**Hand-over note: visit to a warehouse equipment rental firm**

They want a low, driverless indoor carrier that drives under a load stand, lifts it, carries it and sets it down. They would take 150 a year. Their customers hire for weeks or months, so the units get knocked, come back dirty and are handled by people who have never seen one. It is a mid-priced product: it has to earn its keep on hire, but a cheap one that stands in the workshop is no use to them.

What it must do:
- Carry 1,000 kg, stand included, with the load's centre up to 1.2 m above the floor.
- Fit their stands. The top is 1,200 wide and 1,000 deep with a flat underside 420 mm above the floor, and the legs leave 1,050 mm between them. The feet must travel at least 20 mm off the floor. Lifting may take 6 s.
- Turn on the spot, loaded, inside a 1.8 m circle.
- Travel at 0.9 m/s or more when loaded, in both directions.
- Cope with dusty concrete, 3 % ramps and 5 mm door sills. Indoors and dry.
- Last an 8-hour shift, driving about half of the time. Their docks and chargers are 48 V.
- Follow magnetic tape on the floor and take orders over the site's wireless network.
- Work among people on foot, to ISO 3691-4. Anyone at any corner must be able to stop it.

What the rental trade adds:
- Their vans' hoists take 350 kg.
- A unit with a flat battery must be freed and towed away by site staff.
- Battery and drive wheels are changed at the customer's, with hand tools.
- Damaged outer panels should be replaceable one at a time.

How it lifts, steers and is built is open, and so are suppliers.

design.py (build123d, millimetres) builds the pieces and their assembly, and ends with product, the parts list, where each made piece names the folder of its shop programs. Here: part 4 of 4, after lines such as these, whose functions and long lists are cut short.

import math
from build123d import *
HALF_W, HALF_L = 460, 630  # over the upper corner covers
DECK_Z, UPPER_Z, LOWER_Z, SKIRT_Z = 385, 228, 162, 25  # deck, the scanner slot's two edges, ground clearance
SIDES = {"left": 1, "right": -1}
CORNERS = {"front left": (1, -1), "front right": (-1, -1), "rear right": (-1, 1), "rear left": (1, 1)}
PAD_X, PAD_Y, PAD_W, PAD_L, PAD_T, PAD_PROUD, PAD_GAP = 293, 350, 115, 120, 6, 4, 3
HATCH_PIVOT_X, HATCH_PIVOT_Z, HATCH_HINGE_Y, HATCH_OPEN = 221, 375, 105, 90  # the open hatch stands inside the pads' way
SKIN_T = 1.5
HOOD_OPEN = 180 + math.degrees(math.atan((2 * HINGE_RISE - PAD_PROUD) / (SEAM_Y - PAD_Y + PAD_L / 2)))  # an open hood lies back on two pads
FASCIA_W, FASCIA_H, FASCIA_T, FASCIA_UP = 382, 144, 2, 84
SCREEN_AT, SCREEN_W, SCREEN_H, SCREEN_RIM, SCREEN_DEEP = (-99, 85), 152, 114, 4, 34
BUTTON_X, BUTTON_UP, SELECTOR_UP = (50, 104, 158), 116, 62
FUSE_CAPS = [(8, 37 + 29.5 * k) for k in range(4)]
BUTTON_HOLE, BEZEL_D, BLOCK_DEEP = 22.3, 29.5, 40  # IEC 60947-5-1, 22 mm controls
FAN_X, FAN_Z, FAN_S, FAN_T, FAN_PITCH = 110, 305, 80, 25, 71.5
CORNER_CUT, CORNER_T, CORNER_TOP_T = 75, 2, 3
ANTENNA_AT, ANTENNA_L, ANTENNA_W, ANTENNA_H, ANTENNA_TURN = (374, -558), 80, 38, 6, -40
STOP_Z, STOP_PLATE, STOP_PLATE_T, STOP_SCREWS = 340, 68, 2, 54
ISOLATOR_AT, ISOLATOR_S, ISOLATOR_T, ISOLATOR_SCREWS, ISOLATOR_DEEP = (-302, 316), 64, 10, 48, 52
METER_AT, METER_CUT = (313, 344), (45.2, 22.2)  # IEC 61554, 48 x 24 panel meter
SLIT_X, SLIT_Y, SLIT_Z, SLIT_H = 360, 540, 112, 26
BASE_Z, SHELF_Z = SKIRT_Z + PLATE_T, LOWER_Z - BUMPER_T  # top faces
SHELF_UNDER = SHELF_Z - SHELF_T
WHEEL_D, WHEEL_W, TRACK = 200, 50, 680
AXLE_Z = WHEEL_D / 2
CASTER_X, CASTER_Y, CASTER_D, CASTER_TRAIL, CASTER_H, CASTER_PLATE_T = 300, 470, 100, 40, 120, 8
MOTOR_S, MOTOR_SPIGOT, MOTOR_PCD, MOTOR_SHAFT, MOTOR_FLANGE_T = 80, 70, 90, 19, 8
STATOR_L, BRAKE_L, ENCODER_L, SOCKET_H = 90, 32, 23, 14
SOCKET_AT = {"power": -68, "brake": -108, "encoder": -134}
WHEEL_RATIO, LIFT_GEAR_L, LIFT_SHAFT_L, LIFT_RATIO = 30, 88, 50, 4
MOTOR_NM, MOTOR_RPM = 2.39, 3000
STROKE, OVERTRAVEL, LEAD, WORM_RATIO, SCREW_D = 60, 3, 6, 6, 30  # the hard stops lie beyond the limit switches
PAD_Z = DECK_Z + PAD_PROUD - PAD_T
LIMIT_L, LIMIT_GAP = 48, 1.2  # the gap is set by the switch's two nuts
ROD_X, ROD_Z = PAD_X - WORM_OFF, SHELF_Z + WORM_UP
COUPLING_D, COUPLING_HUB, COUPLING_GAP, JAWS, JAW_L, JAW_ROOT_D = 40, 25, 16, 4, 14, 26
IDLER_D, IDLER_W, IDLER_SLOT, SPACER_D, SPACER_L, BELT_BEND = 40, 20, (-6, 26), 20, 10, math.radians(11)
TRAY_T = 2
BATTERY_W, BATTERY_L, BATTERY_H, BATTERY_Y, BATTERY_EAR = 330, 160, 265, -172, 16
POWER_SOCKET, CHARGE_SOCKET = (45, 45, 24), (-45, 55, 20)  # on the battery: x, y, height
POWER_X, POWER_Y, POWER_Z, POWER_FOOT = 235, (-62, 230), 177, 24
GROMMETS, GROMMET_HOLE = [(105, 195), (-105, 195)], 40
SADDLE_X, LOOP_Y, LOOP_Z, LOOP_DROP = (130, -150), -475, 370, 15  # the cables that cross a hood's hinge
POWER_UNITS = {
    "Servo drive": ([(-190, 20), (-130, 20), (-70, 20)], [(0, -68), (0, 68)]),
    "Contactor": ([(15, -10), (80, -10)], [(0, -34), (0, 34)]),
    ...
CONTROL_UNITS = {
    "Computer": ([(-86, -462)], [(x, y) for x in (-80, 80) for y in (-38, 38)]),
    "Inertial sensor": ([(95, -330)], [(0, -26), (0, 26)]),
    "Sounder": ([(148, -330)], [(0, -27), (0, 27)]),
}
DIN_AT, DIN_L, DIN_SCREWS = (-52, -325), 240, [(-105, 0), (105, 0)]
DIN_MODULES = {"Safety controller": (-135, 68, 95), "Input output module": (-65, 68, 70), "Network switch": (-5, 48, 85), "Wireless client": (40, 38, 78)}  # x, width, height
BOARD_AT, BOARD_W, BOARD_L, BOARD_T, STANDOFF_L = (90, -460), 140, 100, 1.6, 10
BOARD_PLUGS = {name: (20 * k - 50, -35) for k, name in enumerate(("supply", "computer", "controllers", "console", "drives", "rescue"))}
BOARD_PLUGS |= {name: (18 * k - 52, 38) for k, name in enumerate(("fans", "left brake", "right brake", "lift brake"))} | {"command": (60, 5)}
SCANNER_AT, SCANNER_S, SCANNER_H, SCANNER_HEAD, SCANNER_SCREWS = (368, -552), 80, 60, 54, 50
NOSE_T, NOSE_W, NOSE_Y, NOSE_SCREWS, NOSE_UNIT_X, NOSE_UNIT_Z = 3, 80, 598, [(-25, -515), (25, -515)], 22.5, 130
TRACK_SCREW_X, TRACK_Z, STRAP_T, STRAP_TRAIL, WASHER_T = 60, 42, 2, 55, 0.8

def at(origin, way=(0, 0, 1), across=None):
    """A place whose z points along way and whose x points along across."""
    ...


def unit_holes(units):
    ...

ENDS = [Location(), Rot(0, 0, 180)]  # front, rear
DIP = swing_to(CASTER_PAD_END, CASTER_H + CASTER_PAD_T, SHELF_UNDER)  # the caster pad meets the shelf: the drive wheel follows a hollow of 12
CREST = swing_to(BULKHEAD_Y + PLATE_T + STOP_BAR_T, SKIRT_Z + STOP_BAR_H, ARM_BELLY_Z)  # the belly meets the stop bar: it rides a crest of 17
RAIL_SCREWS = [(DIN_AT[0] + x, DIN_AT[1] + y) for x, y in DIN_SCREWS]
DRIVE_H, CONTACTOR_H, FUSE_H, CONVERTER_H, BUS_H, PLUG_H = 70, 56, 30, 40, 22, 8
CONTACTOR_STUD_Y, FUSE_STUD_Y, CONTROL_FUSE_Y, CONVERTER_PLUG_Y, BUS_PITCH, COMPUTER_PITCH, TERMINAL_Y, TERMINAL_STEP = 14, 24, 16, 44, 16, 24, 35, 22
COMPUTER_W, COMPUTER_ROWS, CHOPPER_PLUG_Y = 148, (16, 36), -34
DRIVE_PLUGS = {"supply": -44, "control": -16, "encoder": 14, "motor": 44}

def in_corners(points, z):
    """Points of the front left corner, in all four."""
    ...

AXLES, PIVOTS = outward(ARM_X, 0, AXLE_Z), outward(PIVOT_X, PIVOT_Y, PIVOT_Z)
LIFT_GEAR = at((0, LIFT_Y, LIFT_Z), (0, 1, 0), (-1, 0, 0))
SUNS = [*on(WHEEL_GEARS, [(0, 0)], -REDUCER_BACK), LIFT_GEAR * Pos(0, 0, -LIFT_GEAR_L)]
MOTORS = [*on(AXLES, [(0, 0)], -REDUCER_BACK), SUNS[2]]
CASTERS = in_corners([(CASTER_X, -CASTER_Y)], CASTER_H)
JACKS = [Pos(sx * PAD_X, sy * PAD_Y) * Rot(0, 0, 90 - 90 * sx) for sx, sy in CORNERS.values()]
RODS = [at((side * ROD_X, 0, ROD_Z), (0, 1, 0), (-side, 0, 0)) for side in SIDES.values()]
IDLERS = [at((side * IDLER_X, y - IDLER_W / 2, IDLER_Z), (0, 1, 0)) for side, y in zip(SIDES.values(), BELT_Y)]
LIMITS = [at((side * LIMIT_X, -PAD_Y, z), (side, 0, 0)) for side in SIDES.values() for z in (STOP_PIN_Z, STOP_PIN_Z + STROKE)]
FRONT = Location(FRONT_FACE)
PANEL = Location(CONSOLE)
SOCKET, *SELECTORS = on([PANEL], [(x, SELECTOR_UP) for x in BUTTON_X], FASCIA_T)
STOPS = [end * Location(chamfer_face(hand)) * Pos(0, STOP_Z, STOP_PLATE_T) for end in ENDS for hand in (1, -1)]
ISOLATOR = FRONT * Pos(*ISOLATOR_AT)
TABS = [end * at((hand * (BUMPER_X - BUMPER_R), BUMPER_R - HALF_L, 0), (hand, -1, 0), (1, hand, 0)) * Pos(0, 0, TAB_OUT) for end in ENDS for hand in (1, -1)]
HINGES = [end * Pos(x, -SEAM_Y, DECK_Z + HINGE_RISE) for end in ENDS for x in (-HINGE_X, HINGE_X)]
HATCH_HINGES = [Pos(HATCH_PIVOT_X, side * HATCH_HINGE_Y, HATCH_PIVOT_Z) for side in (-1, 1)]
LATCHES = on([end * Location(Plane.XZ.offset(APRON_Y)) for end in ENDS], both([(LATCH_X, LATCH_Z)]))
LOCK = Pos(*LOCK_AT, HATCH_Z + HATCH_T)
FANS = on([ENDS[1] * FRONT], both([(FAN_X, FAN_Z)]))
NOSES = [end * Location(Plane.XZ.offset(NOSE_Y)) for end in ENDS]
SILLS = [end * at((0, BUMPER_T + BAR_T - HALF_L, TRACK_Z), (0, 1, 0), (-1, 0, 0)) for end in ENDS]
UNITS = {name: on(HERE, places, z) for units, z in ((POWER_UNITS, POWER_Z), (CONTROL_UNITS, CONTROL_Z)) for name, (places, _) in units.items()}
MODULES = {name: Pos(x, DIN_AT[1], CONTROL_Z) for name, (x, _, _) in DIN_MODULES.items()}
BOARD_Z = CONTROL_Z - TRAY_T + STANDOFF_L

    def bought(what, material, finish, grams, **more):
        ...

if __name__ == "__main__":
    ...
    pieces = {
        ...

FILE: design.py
        "Converter": bought("DC converter 48 V to 24 V, 240 W, fused", "aluminium", "aluminium", 480),
        "Precharge resistor": bought("precharge resistor 47 ohm 50 W, aluminium case", "aluminium", "#c9a13a paint", 35),
        "Fuse block": bought("fuse block 58 V 150 A, one feed and five ways: 3 x 40 A, 30 A, 5 A", "pa6", "#b02a20 plastic", 190),
        "Bus bar": bought("covered bus bar 150 A, 6 studs", "pa6", "black plastic", 140),
        "Brake chopper": bought("brake chopper with resistor, opens at 58 V, 50 W, 1.6 kW for 1 s", "aluminium", "aluminium", 380),
        "Computer": bought("fanless industrial computer 24 V 35 W", "aluminium", "#4a4e55 paint", 1300),
        "Inertial sensor": bought("inertial measuring unit, USB 5 V", "aluminium", "#e07818 paint", 50),
        "Sounder": bought("sounder 24 V 0.5 W, 90 dB", "abs", "black plastic", 40),
        "Top hat rail": bought(f"top hat rail EN 60715, 35 x 7.5 x {DIN_L}", "zinc steel", "zinc steel", 80),
        "Safety controller": bought("safety controller PL d with Ethernet, delayed outputs, and speed and ramp monitor for two encoders, 24 V 8 W, rail clip", "pa6", "#e0b818 plastic", 420),
        "Input output module": bought("CANopen input and output module, 24 V 3 W, rail clip", "pa6", "grey plastic", 190),
        "Network switch": bought("Ethernet switch, 8 ports, 24 V 4 W, rail clip", "pa6", "#3a3d42 plastic", 260),
        "Wireless client": bought("wireless client, 4 antenna ports, 24 V 6 W, rail clip", "pa6", "#2c7a6a plastic", 280),
    }

    # ============================================================ bodies and joints
    def kit(k, *items):
        """The copies in set k (from 0) of several pieces; "4 Pad screw" has four in each set."""
        names = []
        for item in items:
            count, name = (int(item.split()[0]), item.split(" ", 1)[1]) if item[0].isdigit() else (1, item)
            names += [f"{name}-{k * count + n + 1}" for n in range(count)]
        return names

    def some(name, first, last):
        return [f"{name}-{n}" for n in range(first, last + 1)]

    def jack_kit(k, *items):
        """Parts of the jack in corner k."""
        sx, sy = list(CORNERS.values())[k]
        return kit(sy > 0, *[item if sx > 0 else item.replace("Jack", "Reverse jack") for item in items])

    def point(place, x=0, y=0, z=0):
        return list((place * Pos(x, y, z)).position)

    def axis(place, sign=1):
        return list(place.z_axis.direction * sign)

    def hinge(name, base, origin, way, **more):
        return {"name": name, "type": "hinge", "on": base, "moves": name, "at": origin, "axis": way, **more}

    X, Y, Z = [1, 0, 0], [0, 1, 0], [0, 0, 1]
    MOTOR_CASE = ("Motor stator", "Motor brake", "Motor encoder")
    WALLS = ["Meter wall-1", "Isolator wall-1", "Scanner wall-1", "Plain wall-1"]
    bodies, joints, couples, stops, joins = {"frame": ["Base plate-1"]}, [], [], [], []

    for k, (side, sign) in enumerate(SIDES.items()):
        arm, wheel, rotor, rod, idler = (f"{side} {body}" for body in ("arm", "wheel", "rotor", "rod", "idler"))
        bodies[arm] = kit(k, "Arm plate", "Pivot tube", "Caster pad", "Wheel gearbox housing", "6 Wheel gearbox screw", *MOTOR_CASE, "4 Motor screw", "Pivot bush") + kit(k + 2, "Pivot bush")
        bodies[arm] += kit(3 - k, "Caster plate") + kit(1 - k, "4 Rear caster screw")
        bodies[wheel] = kit(k, "Wheel hub", "Tyre", "6 Hub screw", "Wheel gearbox carrier")
        bodies[rotor] = kit(k, "Motor rotor", "Wheel gearbox sun", "Collar screw")
        bodies[rod] = kit(k, "Lift rod", "2 Coupling", "2 Coupling spider", "2 Coupling clamp", "2 Coupling screw", "2 Set screw", "Jack pulley", "Pulley set screw") + jack_kit(k, "Jack worm") + jack_kit(3 - k, "Jack worm")
        bodies[idler] = kit(k, "Idler")
        joints += [hinge(arm, "frame", point(PIVOTS[k]), X, range=[-CREST, DIP], holds_by="load"), hinge(wheel, arm, [sign * TRACK / 2, 0, AXLE_Z], X),
                   hinge(rotor, arm, point(MOTORS[k]), X), hinge(rod, "frame", point(RODS[k]), Y), hinge(idler, "frame", point(IDLERS[k], z=IDLER_W / 2), Y)]
        stops += [{"joint": arm, "at": -CREST, "between": kit(k, "Arm plate", "Stop bar")}, {"joint": arm, "at": DIP, "between": [f"Caster pad-{k + 1}", "Shelf-2"]}]
        couples += [{"follows": rotor, "drive": wheel, "ratio": WHEEL_RATIO, "between": kit(k, "Wheel gearbox sun", "Wheel gearbox carrier"), "unit": True}]

    # The motor drives belts, rods, jacks and pads in this order. Here the front left pad is the lift's axis, and all else follows it
    for k, (corner, (sx, sy)) in enumerate(CORNERS.items()):
        side = "left" if sx > 0 else "right"
        fork, wheels, pad, screw, rod = f"{corner} caster", f"{corner} caster wheels", f"{corner} pad", f"{corner} screw", f"{side} rod"
        lift = "lift" if k == 0 else pad
        bodies |= {fork: kit(k, "Caster fork"), wheels: kit(k, "Caster wheels"), screw: jack_kit(k, "Jack screw", "Jack worm wheel"),
                   pad: kit(k, "Ram", "Stop pin", "Nut screw", "Ram head", "2 Pad skirt", "4 Ram screw", "Pad", "4 Pad screw") + jack_kit(k, "Jack nut")}
        joints += [hinge(fork, f"{side} arm" if sy > 0 else "frame", point(CASTERS[k]), Z), hinge(wheels, fork, point(CASTERS[k], 0, CASTER_TRAIL, CASTER_D / 2 - CASTER_H), X), hinge(screw, "frame", point(JACKS[k], z=ROD_Z), Z),
                   {"name": lift, "type": "slide", "on": "frame", "moves": pad, "at": point(JACKS[k], z=PAD_Z), "axis": Z, "range": [-OVERTRAVEL, STROKE + OVERTRAVEL]}]
        if k == 0:
            stops += [{"joint": lift, "at": -OVERTRAVEL, "between": kit(k, "Ram", "Jack housing")}, {"joint": lift, "at": STROKE + OVERTRAVEL, "between": kit(k, "Ram", "Strut")}]
            couples += [{"follows": screw, "drive": lift, "ratio": -360 / LEAD, "between": kit(k, "Jack screw", "Jack nut"), "unit": True},
                        {"follows": rod, "drive": screw, "ratio": WORM_RATIO, "between": kit(k, "Jack worm", "Jack worm wheel"), "unit": True},
                        {"follows": "lift shaft", "drive": rod, "ratio": 1, "between": ["Motor pulley-1", "Jack pulley-1"], "belt": "Belt-1"},
                        {"follows": "lift rotor", "drive": "lift shaft", "ratio": LIFT_RATIO, "between": kit(0, "Lift gearbox sun", "Lift gearbox carrier"), "unit": True},
                        {"follows": "right rod", "drive": "lift shaft", "ratio": 1, "between": ["Jack pulley-2", "Motor pulley-1"], "belt": "Belt-2"}]
        else:
            couples += [{"follows": screw, "drive": rod, "ratio": 1 / WORM_RATIO, "between": jack_kit(k, "Jack worm wheel", "Jack worm"), "unit": True},
                        {"follows": lift, "drive": screw, "ratio": -LEAD / 360, "between": jack_kit(k, "Jack nut", "Jack screw"), "unit": True}]
    couples += [{"follows": f"{side} idler", "drive": "lift shaft", "between": [f"Idler-{k + 1}", "Motor pulley-1"], "belt": f"Belt-{k + 1}", "crossed": True} for k, side in enumerate(SIDES)]
    bodies |= {"lift shaft": ["Lift gearbox carrier-1", "Motor pulley-1", "Set screw-5"], "lift rotor": ["Motor rotor-3", "Lift gearbox sun-1", "Collar screw-3"]}
    joints += [hinge("lift shaft", "frame", point(LIFT_GEAR), Y), hinge("lift rotor", "frame", point(MOTORS[2]), Y)]

    CONSOLE_PARTS = kit(0, "Console", "Fascia", "6 Fascia screw", "Screen", "Screen clamp", "2 Screen screw", "4 Fuse holder", "3 Button body", "Start button", "Halt button", "Reset button", "2 Selector body", "Service socket", "Socket nut")
    CONSOLE_PARTS += some("Hood rib", 5, 6) + some("Clinch nut", 9, 14) + some("Panel nut", 1, 4) + some("Contact block", 5, 9) + some("Legend plate", 5, 10)
    # The hinges' 6 N m hold either hood at any angle; the front one weighs 4.8 N m. Open, both rest past centre.
    for k, (hood, own) in enumerate({"front hood": ["Front hood-1", *CONSOLE_PARTS], "rear hood": kit(0, "Rear hood", "2 Fan frame", "2 Fan rotor", "8 Fan screw", "8 Fan nut")}.items()):
        bodies[hood] = own + kit(k, "Apron", "2 Hood rib", "Wire saddle", "4 Clinch nut", "2 Hinge moving leaf", "4 Hood hinge screw", "2 Latch barrel", "2 Latch nut")
        latches = [f"{hood} latch {n}" for n in (1, 2)]
        joints += [hinge(hood, "frame", point(HINGES[2 * k]), [2 * k - 1, 0, 0], range=[0, HOOD_OPEN], after=dict.fromkeys(latches, 90), holds_by=kit(2 * k, "Hinge fixed leaf", "Hinge moving leaf"))]
        stops += [{"joint": hood, "at": HOOD_OPEN, "between": [own[0], f"Pad-{2 * k + 1}"]}]
        for n, latch in enumerate(latches):
            bodies[latch] = kit(2 * k + n, "Latch plug", "Latch cam", "Cam screw")
            joints += [hinge(latch, hood, point(LATCHES[2 * k + n]), axis(LATCHES[2 * k + n], 2 * n - 1), range=[0, 90], holds_by=kit(2 * k + n, "Latch barrel", "Latch plug"))]
    bodies |= {"hatch": kit(0, "Hatch", "Pull", "2 Hatch hinge neck", "Lock barrel") + ["Latch nut-5"] + some("Hatch hinge screw", 5, 8), "hatch lock": kit(0, "Lock plug", "Lock cam") + ["Cam screw-5"], "isolator": kit(0, "Isolator shaft", "Isolator knob")}
    joints += [hinge("hatch", "frame", point(HATCH_HINGES[0]), Y, range=[0, HATCH_OPEN], after={"hatch lock": 90}, holds_by=kit(0, "Hatch hinge base", "Hatch hinge neck")),
               hinge("hatch lock", "hatch", point(LOCK), Z, range=[0, 90], holds_by=kit(0, "Lock barrel", "Lock plug")),
               hinge("isolator", "frame", point(ISOLATOR), axis(ISOLATOR), range=[0, 90], holds_by=kit(0, "Isolator body", "Isolator shaft"))]
    stops += [{"joint": "hatch", "at": HATCH_OPEN, "between": kit(0, "Hatch hinge neck", "Hatch hinge base")}]
    for k, selector in enumerate(("mode selector", "brake release")):
        bodies[selector] = kit(k, "Selector handle")
        joints += [hinge(selector, "front hood", point(SELECTORS[k]), axis(PANEL), range=[0, 90], holds_by=kit(k, "Selector body", "Selector handle"))]
    for k, corner in enumerate(CORNERS):
        stop = f"{corner} stop button"
        bodies[stop] = kit(k, "Stop head")
        joints += [{"name": stop, "type": "slide", "on": "frame", "moves": stop, "at": point(STOPS[k]), "axis": axis(STOPS[k], -1), "range": [0, 5], "holds_by": kit(k, "Stop body", "Stop head")}]

    # ============================================================ joins; frame, rockers and bumpers are MIG welded, the covers TIG welded and dressed
    def join(how, first, others):
        joins.extend([first, other, how] for other in others)

    POWER_HOLES, CONTROL_HOLES = len(unit_holes(POWER_UNITS)), len(unit_holes(CONTROL_UNITS))
    POWER_NUTS, CONTROL_NUTS = some("Plate nut", 1, POWER_HOLES), some("Plate nut", POWER_HOLES + 1, POWER_HOLES + CONTROL_HOLES + len(RAIL_SCREWS))
    join("weld", "Base plate-1", kit(0, "2 Bulkhead", "2 Pivot lug"))
    join("weld", "Bulkhead-2", kit(0, "4 Pivot lug"))
    join("weld", "Deck-1", ["Ledge-1"])
    join("glue", "Ledge-1", ["Gasket-1"])
    join("snap", "Hatch-1", ["Pull-1"])
    join("snap", "Meter wall-1", ["Meter case-1"])
    join("weld", "Isolator wall-1", kit(0, "2 Knob guard"))
    join("snap", "Top hat rail-1", kit(0, *DIN_MODULES))
    join("press", "Power plate-1", POWER_NUTS)
    join("press", "Control plate-1", kit(0, "4 Standoff") + CONTROL_NUTS)
    join("weld", "Front hood-1", some("Hood rib", 5, 6))
    join("weld", "Console-1", some("Hood rib", 5, 6))
    join("press", "Console-1", some("Clinch nut", 9, 14))
    join("glue", "Fascia-1", some("Legend plate", 5, 10))
    join("glue", "Meter case-1", ["Meter display-1"])
    join("glue", "Charge block-1", kit(0, "2 Charge contact"))
    join("glue", "Isolator plate-1", ["Isolator legend-1"])  # the legend plate is self-adhesive
    join("press", "Isolator shaft-1", ["Isolator knob-1"])
    join("clamp", "Lift gearbox sun-1", ["Motor rotor-3"])
    for k, hood in enumerate(("Front hood-1", "Rear hood-1")):
        join("weld", f"Shelf-{k + 1}", kit(k, "Bulkhead", "2 Post") + kit(0, "2 Girder"))
        join("weld", f"Cross rail-{k + 1}", kit(k, "2 Post", "2 Gusset") + kit(0, "2 Side rail"))
        join("weld", f"Girder-{k + 1}", kit(k, "Side rail") + [f"Post-{k + 1}", f"Post-{4 - k}", f"Pivot lug-{k + 3}"])
        join("weld", f"Arm plate-{k + 1}", kit(k, "Pivot tube", "Caster pad"))
        join("press", f"Pivot tube-{k + 1}", kit(k, "Pivot bush") + kit(k + 2, "Pivot bush"))
        join("press", f"Wheel hub-{k + 1}", kit(k, "Tyre"))
        join("weld", WALLS[2 * k + 1], kit(k, "Corner floor"))
        join("clamp", f"Wheel gearbox sun-{k + 1}", kit(k, "Motor rotor"))
        join("weld", hood, kit(k, "Apron", "2 Hood rib"))
        join("press", hood, kit(k, "4 Clinch nut"))
        join("glue", hood, kit(k, "Wire saddle"))
        join("glue", f"Cross rail-{k + 1}", kit(k + 2, "Wire saddle"))
        join("weld", f"Bumper-{k + 1}", kit(k, "2 Guard top"))
    for k, wall in enumerate(WALLS):
        join("press", f"Strut-{k + 1}", kit(k, "Guide bush", "Wiper"))
        join("weld", f"Ram head-{k + 1}", kit(k, "2 Pad skirt"))
        join("press", wall, kit(k, "4 Stop plate nut"))
        join("clamp", f"Coupling clamp-{k + 1}", kit(k // 2, "Lift rod"))
        join("weld", f"Guard top-{k + 1}", kit(k, "Waist wall", "Sensor tab"))
        join("weld", wall, kit(k, "Corner top"))
        join("glue", f"Corner top-{k + 1}", kit(k, "Antenna"))
        join("glue", f"Stop plate-{k + 1}", kit(k, "Legend plate"))

    # ============================================================ order of assembly
    UP, DOWN = Z, [0, 0, -1]

    def put(names, way=None, travel=400):
        return {"put": names, "from": way, "travel": travel} if way else {"put": names}

    def slip(names, *path):
        return {"put": names, "path": list(path)}

    def group(name, *steps):
        return {"group": name, "steps": list(steps)}

    AHEAD = [0, -1, 0]
    order = [
        put(["Base plate-1"]), put(kit(0, "2 Bulkhead"), UP), put(kit(0, "4 Pivot lug"), UP), put(kit(0, "2 Shelf"), UP), put(kit(0, "4 Post"), UP), put(kit(0, "2 Girder"), UP),
        put(kit(0, "2 Cross rail"), UP), put(kit(0, "2 Side rail"), UP), put(kit(0, "4 Gusset"), UP), put(kit(0, "4 Eye bolt"), UP),
    ]
    for k, (side, sign) in enumerate(SIDES.items()):  # the frame hangs from its eyes
        out, inward = [sign, 0, 0], [-sign, 0, 0]
        order += [
            group(f"{side} rocker", put(kit(k, "Arm plate")), put(kit(k, "Pivot tube"), out, 100), put(kit(k, "Caster pad"), UP, 40), put(kit(k, "Pivot bush"), out, 40), put(kit(k + 2, "Pivot bush"), inward, 40)),
            put([f"@{side} rocker"], DOWN, 250), put(kit(k, "Pivot pin"), out, 200), put(kit(k, "Keeper"), Y, 40), put(kit(k, "2 Keeper screw"), out, 100), put(kit(k, "Stop bar"), DOWN, 60), put(kit(k, "4 Stop bar screw"), Y, 40),
            group(f"{side} drive", put(kit(k, "Wheel gearbox housing", "Wheel gearbox carrier", "Wheel gearbox sun")), put(kit(k, *MOTOR_CASE, "Motor rotor"), inward, 60), put(kit(k, "4 Motor screw"), inward, 200), put(kit(k, "Collar screw"), UP, 80)),
            put([f"@{side} drive"], out), put(kit(k, "6 Wheel gearbox screw"), out, 200),
            group(f"{side} wheel", put(kit(k, "Wheel hub")), put(kit(k, "Tyre"), out, 80)), put([f"@{side} wheel"], out, 200), put(kit(k, "6 Hub screw"), out, 100),
        ]
    order += [put(kit(0, "2 Caster shim"), DOWN, 200), put(kit(0, "2 Caster block"), DOWN, 200), *[put(kit(k, "Caster plate", "Caster fork", "Caster wheels"), DOWN, 200) for k in range(4)],
              put(kit(0, "8 Caster screw", "8 Rear caster screw"), DOWN, 200)]
    for k, (corner, (sx, sy)) in enumerate(CORNERS.items()):
        n = 2 * (sx < 0) + (sy > 0)
        order += [
            group(f"{corner} strut", put(kit(k, "Strut")), put(kit(k, "Guide bush"), UP, 80), put(kit(k, "Wiper"), UP, 30)),
            group(f"{corner} jack", put(jack_kit(k, "Jack housing", "Jack worm", "Jack worm wheel", "2 Jack thrust bearing", "Jack screw", "Jack nut")), put(kit(k, "Ram"), UP, 160), put(kit(k, "Nut screw"), [-sx, 0, 0], 80),
                  put([f"@{corner} strut"], UP, 160), put(kit(k, "4 Strut screw"), UP, 160), put(kit(k, "Stop pin"), [sx, 0, 0], 60), put(kit(n, "Coupling"), [0, -sy, 0], 60), put(kit(n, "Coupling spider"), [0, -sy, 0], 30)),
            slip([f"@{corner} jack"], [0, -sy * 60, 0], [0, 0, 300]), put(kit(k, "4 Jack foot screw"), UP),
        ]
    for k, (side, sign) in enumerate(SIDES.items()):  # the keyed hubs are pushed back on the worms while the rod goes in
        ends = dict(zip((2 * k, 2 * k + 1), (-1, 1)))
        order += [
            group(f"{side} rod", put(kit(k, "Lift rod")), *[put(kit(n, "Coupling clamp"), [0, end, 0], 60) for n, end in ends.items()]),
            put([f"@{side} rod"], UP) | {"aside": {name: [0, end * COUPLING_GAP, 0] for n, end in ends.items() for name in kit(n, "Coupling", "Coupling spider")}},
            put(kit(k, "2 Set screw"), [-sign, 0, 0], 60), put(kit(k, "2 Coupling screw"), UP, 60),
            put(kit(k + 4, "2 Panel nut"), [-sign, 0, 0], 15), put(kit(k, "2 Limit switch"), [sign, 0, 0], 100), put(kit(k + 2, "2 Panel nut"), [sign, 0, 0], 100),
        ]
    order += [
        group("power plate", put(["Power plate-1"]), put(POWER_NUTS, DOWN, 160),
              put(kit(0, "2 Grommet", *[f"{len(places)} {name}" for name, (places, _) in POWER_UNITS.items()]), UP, 100), put(some("Unit screw", 1, POWER_HOLES), UP, 100)),
        put(["@power plate"], UP), put(kit(0, "4 Power plate screw"), UP), put(["Lift bracket-1"], UP), put(kit(0, "4 Bracket screw"), UP),
        group("lift drive", put(kit(0, "Lift gearbox housing", "Lift gearbox carrier", "Lift gearbox sun")), put(kit(2, *MOTOR_CASE, "Motor rotor"), AHEAD, 60), put(kit(2, "4 Motor screw"), AHEAD, 200),
              put(["Collar screw-3"], axis(SUNS[2] * Rot(90, 0, 0)), 80)),
        slip(["@lift drive"], [0, -20, 0], [0, 0, 20], [0, -40, 0], [0, 0, 300]), put(kit(0, "4 Lift gearbox screw"), Y),
        *[slip(kit(k, "Jack pulley"), [0, 50, 0], [-sign * 110, 0, 0], [0, 300, 0]) for k, sign in enumerate(SIDES.values())], put(["Motor pulley-1"], Y),
        put(["Pulley set screw-1", "Set screw-5"], [-1, 0, 0], 60), put(["Pulley set screw-2"], X, 60),
        {"put": ["Belt-1"], "in_place": "wound"}, {"put": ["Belt-2"], "in_place": "wound"},  # each is looped over the motor's pulley, and then slid onto its jack's
        put(kit(0, "Idler spacer", "Long idler spacer"), Y), *[put(kit(k, "Idler", "Idler sleeve"), Y) for k in (0, 1)], put(kit(0, "Idler screw", "Long idler screw"), Y), put(kit(0, "2 Idler nut"), AHEAD, 30),
        group("control plate", put(["Control plate-1"]), put(kit(0, "4 Standoff") + CONTROL_NUTS, DOWN, 40), put(kit(0, *CONTROL_UNITS, "Top hat rail", "Interface board"), UP, 100),
              put(some("Unit screw", POWER_HOLES + 1, POWER_HOLES + CONTROL_HOLES) + kit(0, "2 Rail screw", "4 Board screw"), UP, 100), put(kit(0, *DIN_MODULES), UP, 100)),
        put(["@control plate"], [0, -1, 0]), put(some("Mounting screw", 5, 8), UP),
        put(["Battery tray-1"], UP), put(["Battery-1"], UP), put(kit(0, "4 Battery screw"), UP),
    ]
    for k, (end, sign) in enumerate({"front": -1, "rear": 1}.items()):
        out, inward = [0, sign, 0], [0, -sign, 0]
        sill = [put(["Track sensor-1"], inward, 60), put(kit(0, "2 Track sensor screw"), inward, 60)] if k == 0 else [put([name], inward, 60) for name in ("Antistatic strap-1", "Strap washer-1", "Sensor screw-13")]
        sensors = [step for n in (2 * k, 2 * k + 1) for step in (put(kit(n, "Corner sensor"), DOWN, 120), put(kit(n, "2 Sensor screw"), axis(TABS[n], -1), 200))]
        order += [
            group(f"{end} bumper", put(kit(k, "Bumper")), put(kit(k, "2 Guard top"), UP, 60), put(kit(k, "2 Waist wall"), UP, 60), put(kit(k, "2 Sensor tab"), DOWN, 160),
                  put(kit(k, "Sill bar"), inward, 200), put(kit(k, "2 Sill screw"), out, 40), *sensors, *sill),
            put([f"@{end} bumper"], out), put(kit(k, "4 Guard screw"), UP),
            group(f"{end} nose", put(kit(k, "Nose bracket")), put(kit(0, "Charge block", "2 Charge contact") if k else ["Camera-1"], out, 40), put(kit(k + 4, "2 Sensor screw"), inward, 120)),
            put([f"@{end} nose"], out), put(kit(k, "2 Mounting screw"), DOWN, 200),
            group(f"{end} scanner", put(kit(k, "Scanner body", "Scanner head")), put(kit(k, "Scanner hanger"), UP, 40), put(kit(k, "4 Scanner screw"), UP, 80)),
            put([f"@{end} scanner"], out), put(kit(k, "2 Hanger screw") + kit(k + 2, "Wire saddle"), out),
        ]
    order += [step for k, sign in enumerate(SIDES.values()) for step in (put(kit(k, "Side cover"), [sign, 0, 0], 200), put(kit(k, "4 Side cover screw"), [sign, 0, 0], 200))]
    order += [
        group("deck", put(["Deck-1"]), put(["Ledge-1"], DOWN, 60), put(["Gasket-1"], UP, 40), put(kit(0, "Hatch hinge base", "Hatch hinge neck"), DOWN, 80), put(kit(1, "Hatch hinge base", "Hatch hinge neck"), DOWN, 80),
              put(["Hatch-1"], UP, 40), put(kit(0, "8 Hatch hinge screw", "Pull"), UP, 60), put(kit(0, "Lock barrel", "Lock plug"), UP, 40), put(["Latch nut-5"], DOWN, 80), put(["Lock cam-1"], DOWN, 80), put(["Cam screw-5"], DOWN, 80)),
        put(["@deck"], UP, 200), put(kit(0, "8 Deck screw"), UP, 100),
        *[step for k, (corner, (sx, _)) in enumerate(CORNERS.items()) for step in (
            group(f"{corner} head", put(kit(k, "Ram head")), put([f"Pad skirt-{2 * k + 1}"], [sx, 0, 0], 80), put([f"Pad skirt-{2 * k + 2}"], [-sx, 0, 0], 80)), put([f"@{corner} head"], UP, 100))],
        put(kit(0, "16 Ram screw"), UP, 100), put(kit(0, "4 Pad"), UP, 100), put(kit(0, "16 Pad screw"), UP, 100),
    ]
    FITTINGS = {
        0: [put(kit(0, "Meter case", "Meter display"), [0, -1, 0], 60)],
        1: [put(kit(0, "Isolator body", "Isolator shaft"), Y, 200), put(["Isolator plate-1"], [0, -1, 0], 60), put(kit(0, "4 Isolator screw"), [0, -1, 0], 60), put(["Isolator legend-1"], [0, -1, 0], 60), put(["Isolator knob-1"], [0, -1, 0], 60)],
    }
    for k, (corner, (_, sy)) in enumerate(CORNERS.items()):
        out, inward, floor = axis(STOPS[k]), axis(STOPS[k], -1), [put(kit(k // 2, "Corner floor"), DOWN, 40)] * (k % 2)
        order += [
            group(f"{corner} cover", put([WALLS[k]]), put(kit(k, "4 Stop plate nut"), inward, 20), put(kit(k, "Corner top"), UP, 40), *floor, *[put(kit(0, "2 Knob guard"), AHEAD, 60)] * (k == 1), put(kit(k, "Antenna"), UP, 40), put(kit(k, "Stop plate"), out, 80), put(kit(k, "4 Stop plate screw", "Legend plate"), out, 80),
                  put(kit(k, "Stop body", "Stop head"), out, 80), put(kit(k, "Contact block"), inward, 240), *FITTINGS.get(k, [])),
            put([f"@{corner} cover"], [0, sy, 0] if floor else UP, 200), put(kit(k, "2 Corner screw"), UP, 60),
        ]
    order += [*[slip([guard], [0, 0, 8], [0, 6, 0], [-sign * 140, 0, 0], [0, 300, 0]) for guard, sign in zip(kit(0, "Belt guard", "Right belt guard"), SIDES.values())], put(some("Mounting screw", 9, 12), UP, 60)]
    FACING, BACK = axis(PANEL), axis(PANEL, -1)
    order += [group("fascia", put(["Fascia-1"]), put(kit(0, "Screen", "4 Fuse holder", "Service socket"), FACING, 80), put(some("Legend plate", 5, 10), FACING, 80),
                    *[put([f"Button body-{k + 1}", f"{cap} button-1"], FACING, 80) for k, cap in enumerate(("Start", "Halt", "Reset"))], *[put(kit(k, "Selector body", "Selector handle"), FACING, 80) for k in (0, 1)],
                    put(kit(0, "Screen clamp", "Socket nut") + some("Panel nut", 1, 4) + some("Contact block", 5, 9), BACK, 80), put(kit(0, "2 Screen screw"), BACK, 40))]
    for k, (end, sign) in enumerate({"front": -1, "rear": 1}.items()):
        out, inward = [0, sign, 0], [0, -sign, 0]
        if k == 0:
            welded, fitted = [put(some("Hood rib", 5, 6), inward, 200), slip(["Console-1"], [0, 0, -10], [0, 200, 0])], [put(some("Clinch nut", 9, 14), BACK, 20), put(["@fascia"], FACING, 200), put(kit(0, "6 Fascia screw"), FACING, 200)]
        else:
            welded, fitted = [], [*[put(kit(n, "Fan frame", "Fan rotor"), inward, 200) for n in (0, 1)], put(kit(0, "8 Fan screw"), out, 60), put(kit(0, "8 Fan nut"), inward, 200)]
        order += [
            group(f"{end} hood", put([f"{end.title()} hood-1"]), *welded, put(kit(k, "2 Hood rib"), inward, 200), put(kit(k, "Apron"), DOWN, 100), put(kit(k, "4 Clinch nut", "Wire saddle"), DOWN, 20), *fitted,
                  *[put(kit(n, "Latch barrel", "Latch plug"), out, 60) for n in (2 * k, 2 * k + 1)], put(kit(k, "2 Latch nut"), inward, 200), put(kit(k, "2 Latch cam"), inward, 200), put(kit(k, "2 Cam screw"), inward, 200),
                  *[put(kit(n, "Hinge fixed leaf", "Hinge moving leaf"), UP, 40) for n in (2 * k, 2 * k + 1)], put(kit(k, "4 Hood hinge screw"), UP, 40)),
            put([f"@{end} hood"], UP), put(kit(k, "4 Deck hinge screw"), UP, 40),
        ]

    # ============================================================ wiring
    def port(place, x=0, y=0, z=0, way=Z, body="frame"):
        """Where a cable leaves a unit or passes a clip, and its heading there."""
        return body, place * at((x, y, z), way)

    def corners(start, route, end):
        """X, Y and Z run along an axis, to the end's coordinate if no number follows; L and E are straight leads at the start and the end."""
        points = [start.position]
        for word in route.split():
            letter, value = word[0], float(word[1:] or tuple(end.position)["XYZ".find(word)])
            if letter in "LE":
                points.append(((start if letter == "L" else end) * Pos(0, 0, value)).position)
            else:
                points.append(Vector(*[value if name == letter else old for name, old in zip("XYZ", points[-1])]))
        return points + [end.position]

    def wire(d, colour, *path):
        """A cable from port to port, with bends of four diameters' radius. Between two ports with no route it hangs free."""
        through = []
        for k, item in enumerate(path):
            if isinstance(item, str):
                body, points = path[k - 1][0], corners(path[k - 1][1], item, path[k + 1][1])
                for a, b, c in zip(points, points[1:], points[2:]):
                    before, after = (b - a).normalized(), (c - b).normalized()
                    room = min((b - a).length / (1 if a is points[0] else 2), (c - b).length / (1 if c is points[-1] else 2)) - 0.3
                    reach = min(4 * d * math.tan(math.radians(before.get_angle(after)) / 2), room)
                    through += [[body, list(b - before * reach), list(before)], [body, list(b + after * reach), list(after)]]
            else:
                through.append([item[0], point(item[1]), axis(item[1], -1 if k == len(path) - 1 else 1)])
        return {"d": d, "finish": f"{colour} rubber", "through": through}

    def battery(socket, x):
        return port(Pos(0, BATTERY_Y, BASE_Z + TRAY_T + BATTERY_H) * Pos(*socket), x)

    def fuse(end):
        return port(UNITS["Main fuse"][0], 0, FUSE_STUD_Y * end, FUSE_H + PLUG_H)

    def control_fuse(circuit, end):
        return port(UNITS["Control fuse"][("precharge", "converter").index(circuit)], 0, CONTROL_FUSE_Y * end, BUS_H + PLUG_H)

    def isolator(side):
        return port(ISOLATOR, 12 * side, 0, -CORNER_T - ISOLATOR_DEEP, DOWN)

    def stud(k, end, tag=False):
        """Contactor k; a thin wire's tag leaves the stud sideways."""
        return port(UNITS["Contactor"][k], 0, (CONTACTOR_STUD_Y + 9) * end, CONTACTOR_H + PLUG_H / 2, (0, end, 0)) if tag else port(UNITS["Contactor"][k], 0, CONTACTOR_STUD_Y * end, CONTACTOR_H + PLUG_H)

    def coil(k):
        return port(UNITS["Contactor"][k], 20, 0, CONTACTOR_H)

    def bar(pole, n):
        """A stud of the fuse block (+) or of the bus bar (-)."""
        return port(UNITS["Fuse block" if pole == "+" else "Bus bar"][0], BUS_PITCH * (n - 2.5), 0, BUS_H + PLUG_H)

    def chopper(x):
        return port(UNITS["Brake chopper"][0], x, CHOPPER_PLUG_Y, CONVERTER_H + PLUG_H)

    def resistor(side):
        return port(UNITS["Precharge resistor"][0], 20 * side, 0, 17)

    def converter(end, x=0):
        return port(UNITS["Converter"][0], x, CONVERTER_PLUG_Y * end, CONVERTER_H + PLUG_H)

    def drive(axle, plug, x=0, y=0):
        return port(UNITS["Servo drive"][("right", "lift", "left").index(axle)], x, DRIVE_PLUGS[plug] + y, DRIVE_H + PLUG_H)

    def motor(axle, socket):
        """A wheel motor's cables hang free as far as the grommet in the power plate."""
        k = ("left", "right", "lift").index(axle)
        plug = port(MOTORS[k], MOTOR_S / 2 + SOCKET_H, 0, SOCKET_AT[socket], X, f"{axle} arm" if axle in SIDES else "frame")
        return [plug, port(Pos(*GROMMETS[k], POWER_Z), 10 * SIDES[axle] * (1 - list(SOCKET_AT).index(socket)))] if axle in SIDES else [plug]

    def board(plug):
        return port(Pos(*BOARD_AT, BOARD_Z), *BOARD_PLUGS[plug], BOARD_T)

    def computer(n):
        return port(UNITS["Computer"][0], -COMPUTER_W / 2 - 2, COMPUTER_PITCH * (n % 3 - 1), COMPUTER_ROWS[n // 3], (-1, 0, 0))

    def terminal(name, row, n, y=0):
        """Terminals stand 10 apart in a front (-1) and a rear row (1), and on top (0), where the supply is looped through."""
        _, width, height = DIN_MODULES[name]
        return port(MODULES[name], 10 * (n - (width // 10 - 1) / 2), TERMINAL_Y * row + y, height - abs(row) * (TERMINAL_STEP - PLUG_H))

    def console(x, up, z, way=DOWN):
        return port(PANEL, x, up, z, way, "front hood")

    def block(column, up, x, y):
        return console(BUTTON_X[column] + 10 * x, up + 12 * y, -BLOCK_DEEP)

    def holder(k, side=0):
        """A console fuse: its end tag, or the upper (1) or lower (-1) wire on its side tag."""
        return console(FUSE_CAPS[k][0] - 6, FUSE_CAPS[k][1] + 1.5 * side, -16, (-1, 0, 0)) if side else console(*FUSE_CAPS[k], FASCIA_T - 32)

    def screen(x):
        return console(SCREEN_AT[0] + x, SCREEN_AT[1] + 40, FASCIA_T - SCREEN_DEEP)

    def fan(k, x):
        return port(FANS[k], x, 28, -SKIN_T - FAN_T, DOWN, "rear hood")

    def hinge_loop(end, k):
        """From the saddle under the hood, strand k sags along the hinge line to the one on the cross rail, so that it twists as the hood opens."""
        hood, (first, last), along = ("front hood", "rear hood")[end], SADDLE_X, (-1, 0, 0)
        strand = ENDS[end] * Pos(0, LOOP_Y + 5 - 10 * (k % 2), LOOP_Z + 5 - 10 * (k // 2))
        return [port(strand, first, 0, 0, along, hood), port(strand, first - 30, 0, -12, (-1, 0, -1), hood), port(strand, last + 30, 0, -LOOP_DROP - 12, (-1, 0, 1)), port(strand, last, 0, -LOOP_DROP, along)]

    def stop_button(k):
        return port(STOPS[k], 0, 0, -STOP_PLATE_T - CORNER_T - BLOCK_DEEP, DOWN)

    def scanner(k, x):
        return port(ENDS[k] * Pos(*SCANNER_AT, UPPER_Z), x, 0, SCANNER_H + 12)

    def corner_sensor(k):
        return port(TABS[k], 0, SLIT_Z, 0, DOWN)

    def antenna(k):
        return port(in_corners([ANTENNA_AT], DECK_Z - 8)[k], way=DOWN)

    def nose(k, x=0):
        return port(NOSES[k], x, NOSE_UNIT_Z - 1, 0, DOWN)

    SAFETY, INPUTS, SWITCH, WIRELESS = DIN_MODULES

    # Rails and circuits
    # 48 V, 100 A from the battery: 80 A fuse, isolator, two contactors in series, fuse block; 16 mm2. The bus bar is the return.
    # 48 V, 1 A precharge across the second contactor: 10 A fuse, 47 ohm, 5 A way of the fuse block; 1.5 mm2.
    # 48 V from a 40 A way of the fuse block to each of the three drives; 6 mm2. Each draws 40 A at most, feeds its motor (70 A peak, 4 x 4 mm2) and reads its encoder.
    #   The lift runs only while the wheels stand. The brake chopper, on a 30 A way, burns the 710 J of a laden stop when the battery takes no charge.
    # 48 V, 6 A from behind the isolator through a 10 A fuse to the converter and the voltmeter; 1.5 mm2.
    # 48 V, 40 A from the charging contacts to the battery's fused charge port, which is dead until the robot has docked.
    # 24 V, 10 A from the converter to the interface board: computer 3 A, controllers 3 A, console 2 A, and 2 A for the drives' logic, which keeps CAN and
    #   the encoders' counts through a stop; switched outputs of 1 A for each brake and for the fans.
    #   With a flat battery, a 24 V pack on the board's rescue inlet (10 A, as it feeds every branch) and the console's brake release free the wheels, and the robot is towed by its eyes.
    # Safety controller: reads the four stop buttons (two channels each), both scanners, the console's buttons, both wheel encoders, the drives' ready contacts,
    #   the limit switches of both sides of the lift, and the mirror contacts of contactors and brake relays. It drives both contactor coils, the drives' safe
    #   torque off and quick stop, both brake relays and the board's four switches, and picks the scanners' fields by speed and direction.
    #   Unless the pads are down, it leaves the stand's legs out of the side fields and holds turns to 22 degrees a second.
    #   Over Ethernet it tells the computer of buttons and mode, and is asked to open a brake or to narrow a field, which it does only at creep speed.
    #   A stop button, a scanner or a tripped drive opens contactors and relays, which applies all three brakes. Travel is barred unless both sides of the lift agree.
    #   In reverse, a button or scanner first has the drives slow the robot at 1 m/s2, so that a tall load doesn't rock the frame on its pivots (IEC 60204-1, stop category 1):
    #   contactors and relays then open at rest, after 1.2 s at the latest, and at once if the encoders leave the ramp.
    # Input output module: feeds and reads corner sensors and track sensor; drives the sounder.
    # CAN: computer, input output module, drives, battery. Ethernet: computer, safety controller, scanners, screen, service socket, wireless client. USB 5 V: camera, inertial sensor.
    # Cables are tied in looms to the frame, clear of the battery's way out; ties, lugs and the plugs on their ends aren't drawn
    cables = [
        # 48 V
        wire(8, "red", battery(POWER_SOCKET, 15), "Z365 Y X", fuse(-1)),
        wire(8, "red", isolator(1), "Y-455 X-220 Y-280 X210 Y X", fuse(1)),
        wire(8, "red", isolator(-1), "Y-445 X-230 Y-85 X Y", stud(1, 1)),
        wire(8, "red", stud(1, -1), "L36 E36", stud(0, -1)),
        wire(8, "red", stud(0, 1), "Z285 X-55 Y X", bar("+", 3)),
        wire(8, "black", battery(POWER_SOCKET, -15), "Z365 X140 Y X", bar("-", 4)),
        wire(3, "red", stud(1, -1, True), "Y-48 Z260 X Y", control_fuse("precharge", -1)),
        wire(3, "red", control_fuse("precharge", 1), "Z222 X94 Y X", resistor(1)),
        wire(3, "red", resistor(-1), "Z222 X Y", bar("+", 4)),
        wire(5, "red", bar("+", 5), "Z262 X Y", chopper(-8)),
        wire(5, "black", bar("-", 5), "Z275 X", chopper(8)),
        wire(6, "red", bar("+", 0), "Z240 Y Z290 X", drive("left", "supply", 5)),
        wire(6, "red", bar("+", 1), "Z245 X-55 Z305 Y X", drive("lift", "supply", 5)),
        wire(6, "red", bar("+", 2), "Z275 Y Z325 X", drive("right", "supply", 5)),
        wire(6, "black", bar("-", 0), "Z300 Y X", drive("left", "supply", -5)),
        wire(6, "black", bar("-", 1), "Z315 Y X", drive("lift", "supply", -5)),
        wire(6, "black", bar("-", 2), "Z335 Y X", drive("right", "supply", -5)),
        wire(3, "red", stud(1, 1, True), "Y50 X Y", control_fuse("converter", -1)),
        wire(3, "red", control_fuse("converter", 1), "Z245 X Y", converter(1, -10)),
        wire(3, "black", bar("-", 3), "Z250 Y95 X Y", converter(1)),
        wire(4, "grey", port(FRONT, *METER_AT, -18, DOWN), "Y-465 X380 Z275 Y X", converter(1, 10)),
        wire(6, "red", nose(1, 5), "Y370 X-110 Y285 Z185 X Y100 Z350 Y", battery(CHARGE_SOCKET, -15)),
        wire(6, "black", nose(1, -5), "Y335 X-95 Z290 X Y-35 Z350 Y", battery(CHARGE_SOCKET, 0)),
        # motors, encoders and brakes
        wire(9, "orange", *motor("left", "power"), "Z305 X Y", drive("left", "motor")),
        wire(9, "orange", *motor("right", "power"), "Z305 X-270 Y X", drive("right", "motor")),
        wire(9, "orange", *motor("lift", "power"), "X Z330 Y", drive("lift", "motor")),
        wire(6, "green", *motor("left", "encoder"), "Z215 Y135 X5 Z320 Y X", drive("left", "encoder")),
        wire(6, "green", *motor("right", "encoder"), "Z315 X Y", drive("right", "encoder")),
        wire(6, "green", *motor("lift", "encoder"), "X-180 Z300 Y X", drive("lift", "encoder")),
        wire(4, "grey", *motor("left", "brake"), "Z225 Y75 X230 Y-385 X Y", board("left brake")),

        wire(4, "grey", *motor("right", "brake"), "Z215 Y90 X-220 Y-275 X Y", board("right brake")),
        wire(4, "grey", *motor("lift", "brake"), "X-80 Z295 X100 Z235 Y90 X230 Y-385 X Y", board("lift brake")),
        # 24 V
        wire(6, "blue", converter(-1), "Z255 X245 Y-325 X105 Y X", board("supply")),
        wire(4, "blue", board("computer"), "Z255 X-233 Y Z", computer(4)),
        wire(3, "blue", board("drives"), "Z275 X235 Y-75 X Y", drive("left", "supply", 11)),
        wire(3, "blue", drive("left", "supply", -11), "L14 E14", drive("lift", "supply", 11)),
        wire(3, "blue", drive("lift", "supply", -11), "L14 E14", drive("right", "supply", 11)),
        wire(4, "blue", board("controllers"), "Z215 Y Z285 X", terminal(WIRELESS, 0, 2)),
        wire(3, "blue", terminal(WIRELESS, 0, 0), "L21 E14", terminal(SWITCH, 0, 3)),
        wire(3, "blue", terminal(SWITCH, 0, 0), "L14 E29", terminal(INPUTS, 0, 4)),
        wire(3, "blue", terminal(INPUTS, 0, 1), "L39 E14", terminal(SAFETY, 0, 4)),
        wire(3, "blue", fan(1, 28), "L14 E14", fan(0, -28)),
        wire(4, "blue", fan(0, 28), "Y575 Z X-180 Y", *hinge_loop(1, 0), "X210 Z305 Y-390 X Z215 Y", board("fans")),
        # safety
        wire(5, "yellow", stop_button(0), "L18 Y-485 Z280 X320 Y-440 Z320 X Y", terminal(SAFETY, -1, 5)),
        wire(5, "yellow", stop_button(1), "L73 Z245 X Y-425 Z290 Y", terminal(SAFETY, -1, 0)),
        wire(5, "yellow", stop_button(2), "L18 Y445 Z245 Y-260 Z285 X Z335 Y-330 Z295 Y", terminal(SAFETY, 1, 5)),
        wire(5, "yellow", stop_button(3), "L18 Y445 Z295 Y255 X210 Y-85 X-225 Y-250 X Y", terminal(SAFETY, 1, 0)),
        wire(5, "yellow", scanner(0, -5), "Z325 X315 Y-445 X Y", terminal(SAFETY, -1, 4)),
        wire(5, "yellow", scanner(1, -5), "Z375 X-415 Y-265 Z290 X-250 Y-330 X Y", terminal(SAFETY, 1, 1)),
        wire(4, "yellow", terminal(SAFETY, 1, 3), "Z305 Y-330 X-245 Y Z260 X", coil(0)),
        wire(4, "yellow", terminal(SAFETY, 1, 4), "Z300 Y-335 X-250 Y-85 Z260 X Y", coil(1)),
        wire(4, "yellow", terminal(SAFETY, 1, 2), "Z295 X-235 Y X", drive("right", "control", -5, 5)),
        wire(4, "yellow", drive("right", "control", 5, 5), "L18 E18", drive("lift", "control", -5, 5)),
        wire(4, "yellow", drive("lift", "control", 5, 5), "L18 E18", drive("left", "control", -5, 5)),
        wire(5, "yellow", board("command"), "Z335 X Y", terminal(SAFETY, -1, 3)),
        wire(5, "yellow", drive("left", "encoder", -9), "Z355 X-225 Y-265 X Y", terminal(SAFETY, 0, 1, 14)),
        wire(5, "yellow", drive("right", "encoder", -9), "Z345 X-232 Y-275 X Y", terminal(SAFETY, 0, 0, 14)),
        wire(4, "yellow", port(LIMITS[0], z=LIMIT_L), "X415 Y-260 Z300 X Y", terminal(SAFETY, 0, 5, 14)),
        wire(4, "yellow", port(LIMITS[1], z=LIMIT_L), "X415 Y-250 X360 Y-280 X Y", terminal(SAFETY, 0, 4, 14)),
        wire(4, "yellow", port(LIMITS[2], z=LIMIT_L), "X-410 Y-258 Z300 X Y", terminal(SAFETY, 0, 3, 14)),
        wire(4, "yellow", port(LIMITS[3], z=LIMIT_L), "X-425 Y-250 X-360 Y-280 X Y", terminal(SAFETY, 0, 2, 14)),
        # sensors and sounder
        wire(4, "black", corner_sensor(0), "L25 Z155 Y-130 X355 Y-260 Z270 X Y", terminal(INPUTS, -1, 5)),
        wire(4, "black", corner_sensor(1), "L16 X Y-485 Z175 Y-260 Z325 Y", terminal(INPUTS, -1, 0)),
        wire(4, "black", corner_sensor(2), "L29 Z155 Y-130 X-355 Y-255 X-170 Z280 Y-335 X Y", terminal(INPUTS, 1, 0)),
        wire(4, "black", corner_sensor(3), "L37 Z155 Y-115 X220 Z315 Y X", terminal(INPUTS, 1, 2)),
        wire(4, "black", port(SILLS[0], z=30), "Y-560 Z120 Y-495 X-100 Z175 Y-260 Z265 Y-300 X Y", terminal(INPUTS, -1, 3)),
        wire(3, "black", port(UNITS["Sounder"][0], -14, 14, 28), "Z260 Y-260 X Y", terminal(INPUTS, 1, 5)),
        wire(4, "black", nose(0), "Y-485 X-115 Z175 Y-255 Z245 X-243 Y Z", computer(2)),
        wire(4, "black", port(UNITS["Inertial sensor"][0], z=22), "Z250 Y-385 X-233 Y Z", computer(5)),
        # CAN, Ethernet and antennas
        wire(4, "violet", computer(1), "X-243 Z268 Y-415 X Y", terminal(INPUTS, -1, 2)),
        wire(4, "violet", terminal(INPUTS, 1, 1), "Z305 X-235 Y X", drive("right", "control", -5, -5)),
        wire(4, "violet", drive("right", "control", 5, -5), "L18 E18", drive("lift", "control", -5, -5)),
        wire(4, "violet", drive("lift", "control", 5, -5), "L18 E18", drive("left", "control", -5, -5)),
        wire(4, "violet", drive("left", "control", 5, -5), "Z345 X10 Y X", battery(CHARGE_SOCKET, 15)),
        wire(5, "green", computer(0), "X-243 Z285 Y-400 X Y", terminal(SWITCH, -1, 0)),
        wire(5, "green", terminal(SAFETY, 0, 5, -14), "Z315 X Y", terminal(SWITCH, 1, 1)),
        wire(5, "green", scanner(0, 5), "Z335 X320 Y-440 X Y", terminal(SWITCH, -1, 3)),
        wire(5, "green", scanner(1, 5), "Z335 Y470 X-310 Y425 X-230 Y380 Z375 Y-340 X Z290 Y", terminal(SWITCH, 1, 0)),
        wire(5, "green", terminal(SWITCH, 1, 2), "L22 E29", terminal(WIRELESS, 1, 1)),
        wire(3, "black", antenna(0), "Z310 X315 Y-440 X Y", terminal(WIRELESS, -1, 2)),
        wire(3, "black", antenna(1), "Z325 X-290 Y-455 X Z265 Y", terminal(WIRELESS, -1, 0)),
        wire(3, "black", antenna(2), "Z305 X-320 Y415 Z345 X-365 Y-415 X Y", terminal(WIRELESS, -1, 1)),
        wire(3, "black", antenna(3), "Z350 Y465 X415 Y-250 Z295 X360 Y X", terminal(WIRELESS, 1, 2)),
        # console
        wire(5, "grey", block(2, BUTTON_UP, 1, 1), "L57 X210 Z325 X170 Z", *hinge_loop(0, 0), "X-190 Z295 Y X", terminal(SAFETY, -1, 1)),
        wire(3, "blue", holder(3, 1), "X-20 Z300 X175 Y Z", *hinge_loop(0, 1), "X-200 Z320 Y-450 X Z210 Y", board("console")),
        wire(5, "green", screen(-30), "L65 X160 Z", *hinge_loop(0, 2), "X-180 Z290 Y-430 X Y", terminal(SWITCH, -1, 1)),
        wire(5, "green", console(BUTTON_X[0], SELECTOR_UP, FASCIA_T - 28), "L32 Y X160 Z", *hinge_loop(0, 3), "X-180 Z280 Y-430 X Y", terminal(SWITCH, -1, 2)),
        *[wire(2, "blue", holder(k, 1), "L10 E10", holder(k + 1, -1)) for k in range(3)],
        wire(3, "blue", holder(3), "L16 E14", screen(50)),
        wire(2, "blue", holder(2), "L20 E10", block(0, BUTTON_UP, -1, -1)),
        wire(2, "blue", holder(1), "L24 E14", block(1, SELECTOR_UP, -1, 1)),
        wire(2, "blue", holder(0), "L24 E14", block(2, SELECTOR_UP, -1, -1)),
        *[wire(3, "grey", block(k, BUTTON_UP, 1, 1), "L14 E14", block(k + 1, BUTTON_UP, -1, 1)) for k in (0, 1)],
        wire(3, "grey", block(2, BUTTON_UP, 1, -1), "L14 E14", block(2, SELECTOR_UP, 1, 1)),
        wire(3, "grey", block(2, SELECTOR_UP, -1, 1), "L14 E14", block(1, SELECTOR_UP, 1, 1)),
        # the antistatic strap's bond to the frame, past the paint
        wire(3, "#9ab820", port(SILLS[1], TRACK_SCREW_X, 0, STRAP_T + WASHER_T + 4), "Y590 Z115 X Y", port(ENDS[1], *NOSE_SCREWS[0], SHELF_UNDER - NOSE_T - 6, DOWN)),
    ]
    WHEEL_NM = MOTOR_NM * WHEEL_RATIO * 0.94  # 67 N m; 48 start 1,300 kg up a 3 % slope at 0.3 m/s2; a tyre then bears 3.3 kN, and passes 100 or more on a dusty floor
    LIFT_N = MOTOR_NM * LIFT_RATIO * 0.96 * 2000 * math.pi * WORM_RATIO / LEAD * 0.2  # 11.5 kN, with jacks and belts 20 % efficient
    PAYLOAD = 1000

    product = {
        "name": "Low-profile lifting AGV, 1000 kg",
        "yearly": 150,
        "pieces": pieces,
        "bodies": bodies,
        "joins": joins,
        "joints": joints,
        "stops": stops,
        "couples": couples,
        "rolls": {"along": [0, -1, 0], "wheels": [[f"{side} wheel", f"Tyre-{k + 1}"] for k, side in enumerate(SIDES)] + [[f"{corner} caster wheels", f"Caster wheels-{k + 1}"] for k, corner in enumerate(CORNERS)]},
        "drives": [
            *[{"joint": f"{side} wheel", "by": kit(k, "Motor stator", "Motor rotor"), "rated": round(WHEEL_NM), "peak": 190, "speed": 6 * MOTOR_RPM / WHEEL_RATIO, "brake": True} for k, side in enumerate(SIDES)],
            {"joint": "lift", "by": kit(2, "Motor stator", "Motor rotor"), "rated": round(LIFT_N, -2), "peak": 18000, "speed": MOTOR_RPM / 60 / LIFT_RATIO / WORM_RATIO * LEAD, "brake": True},
        ],
        "tools": [{"on": f"Pad-{k + 1}", "at": point(jack, z=PAD_Z + PAD_T), "payload_kg": PAYLOAD / 4} for k, jack in enumerate(JACKS)],
        "carries": [{"on": kit(0, "4 Pad"), "newtons": PAYLOAD * 9.81}],
        "cables": cables,
        "order": order,
        "show": [
            {"move": {"roll": 600}, "seconds": 1.2}, {"move": {"lift": STROKE}, "seconds": 1.3}, {"move": {"roll": 1400}, "seconds": 1.3}, {"move": {"lift": 0}, "seconds": 1.2},
            {"move": {"roll": 1250} | {f"{corner} caster": 180 for corner in CORNERS}, "seconds": 0.6}, {"move": {"roll": 500}, "seconds": 1},
        ],
        "spec": {"size": [2 * HALF_L, 2 * HALF_W, None], "grams": 300000, "volts": 48, "run_hours": 8},
    }
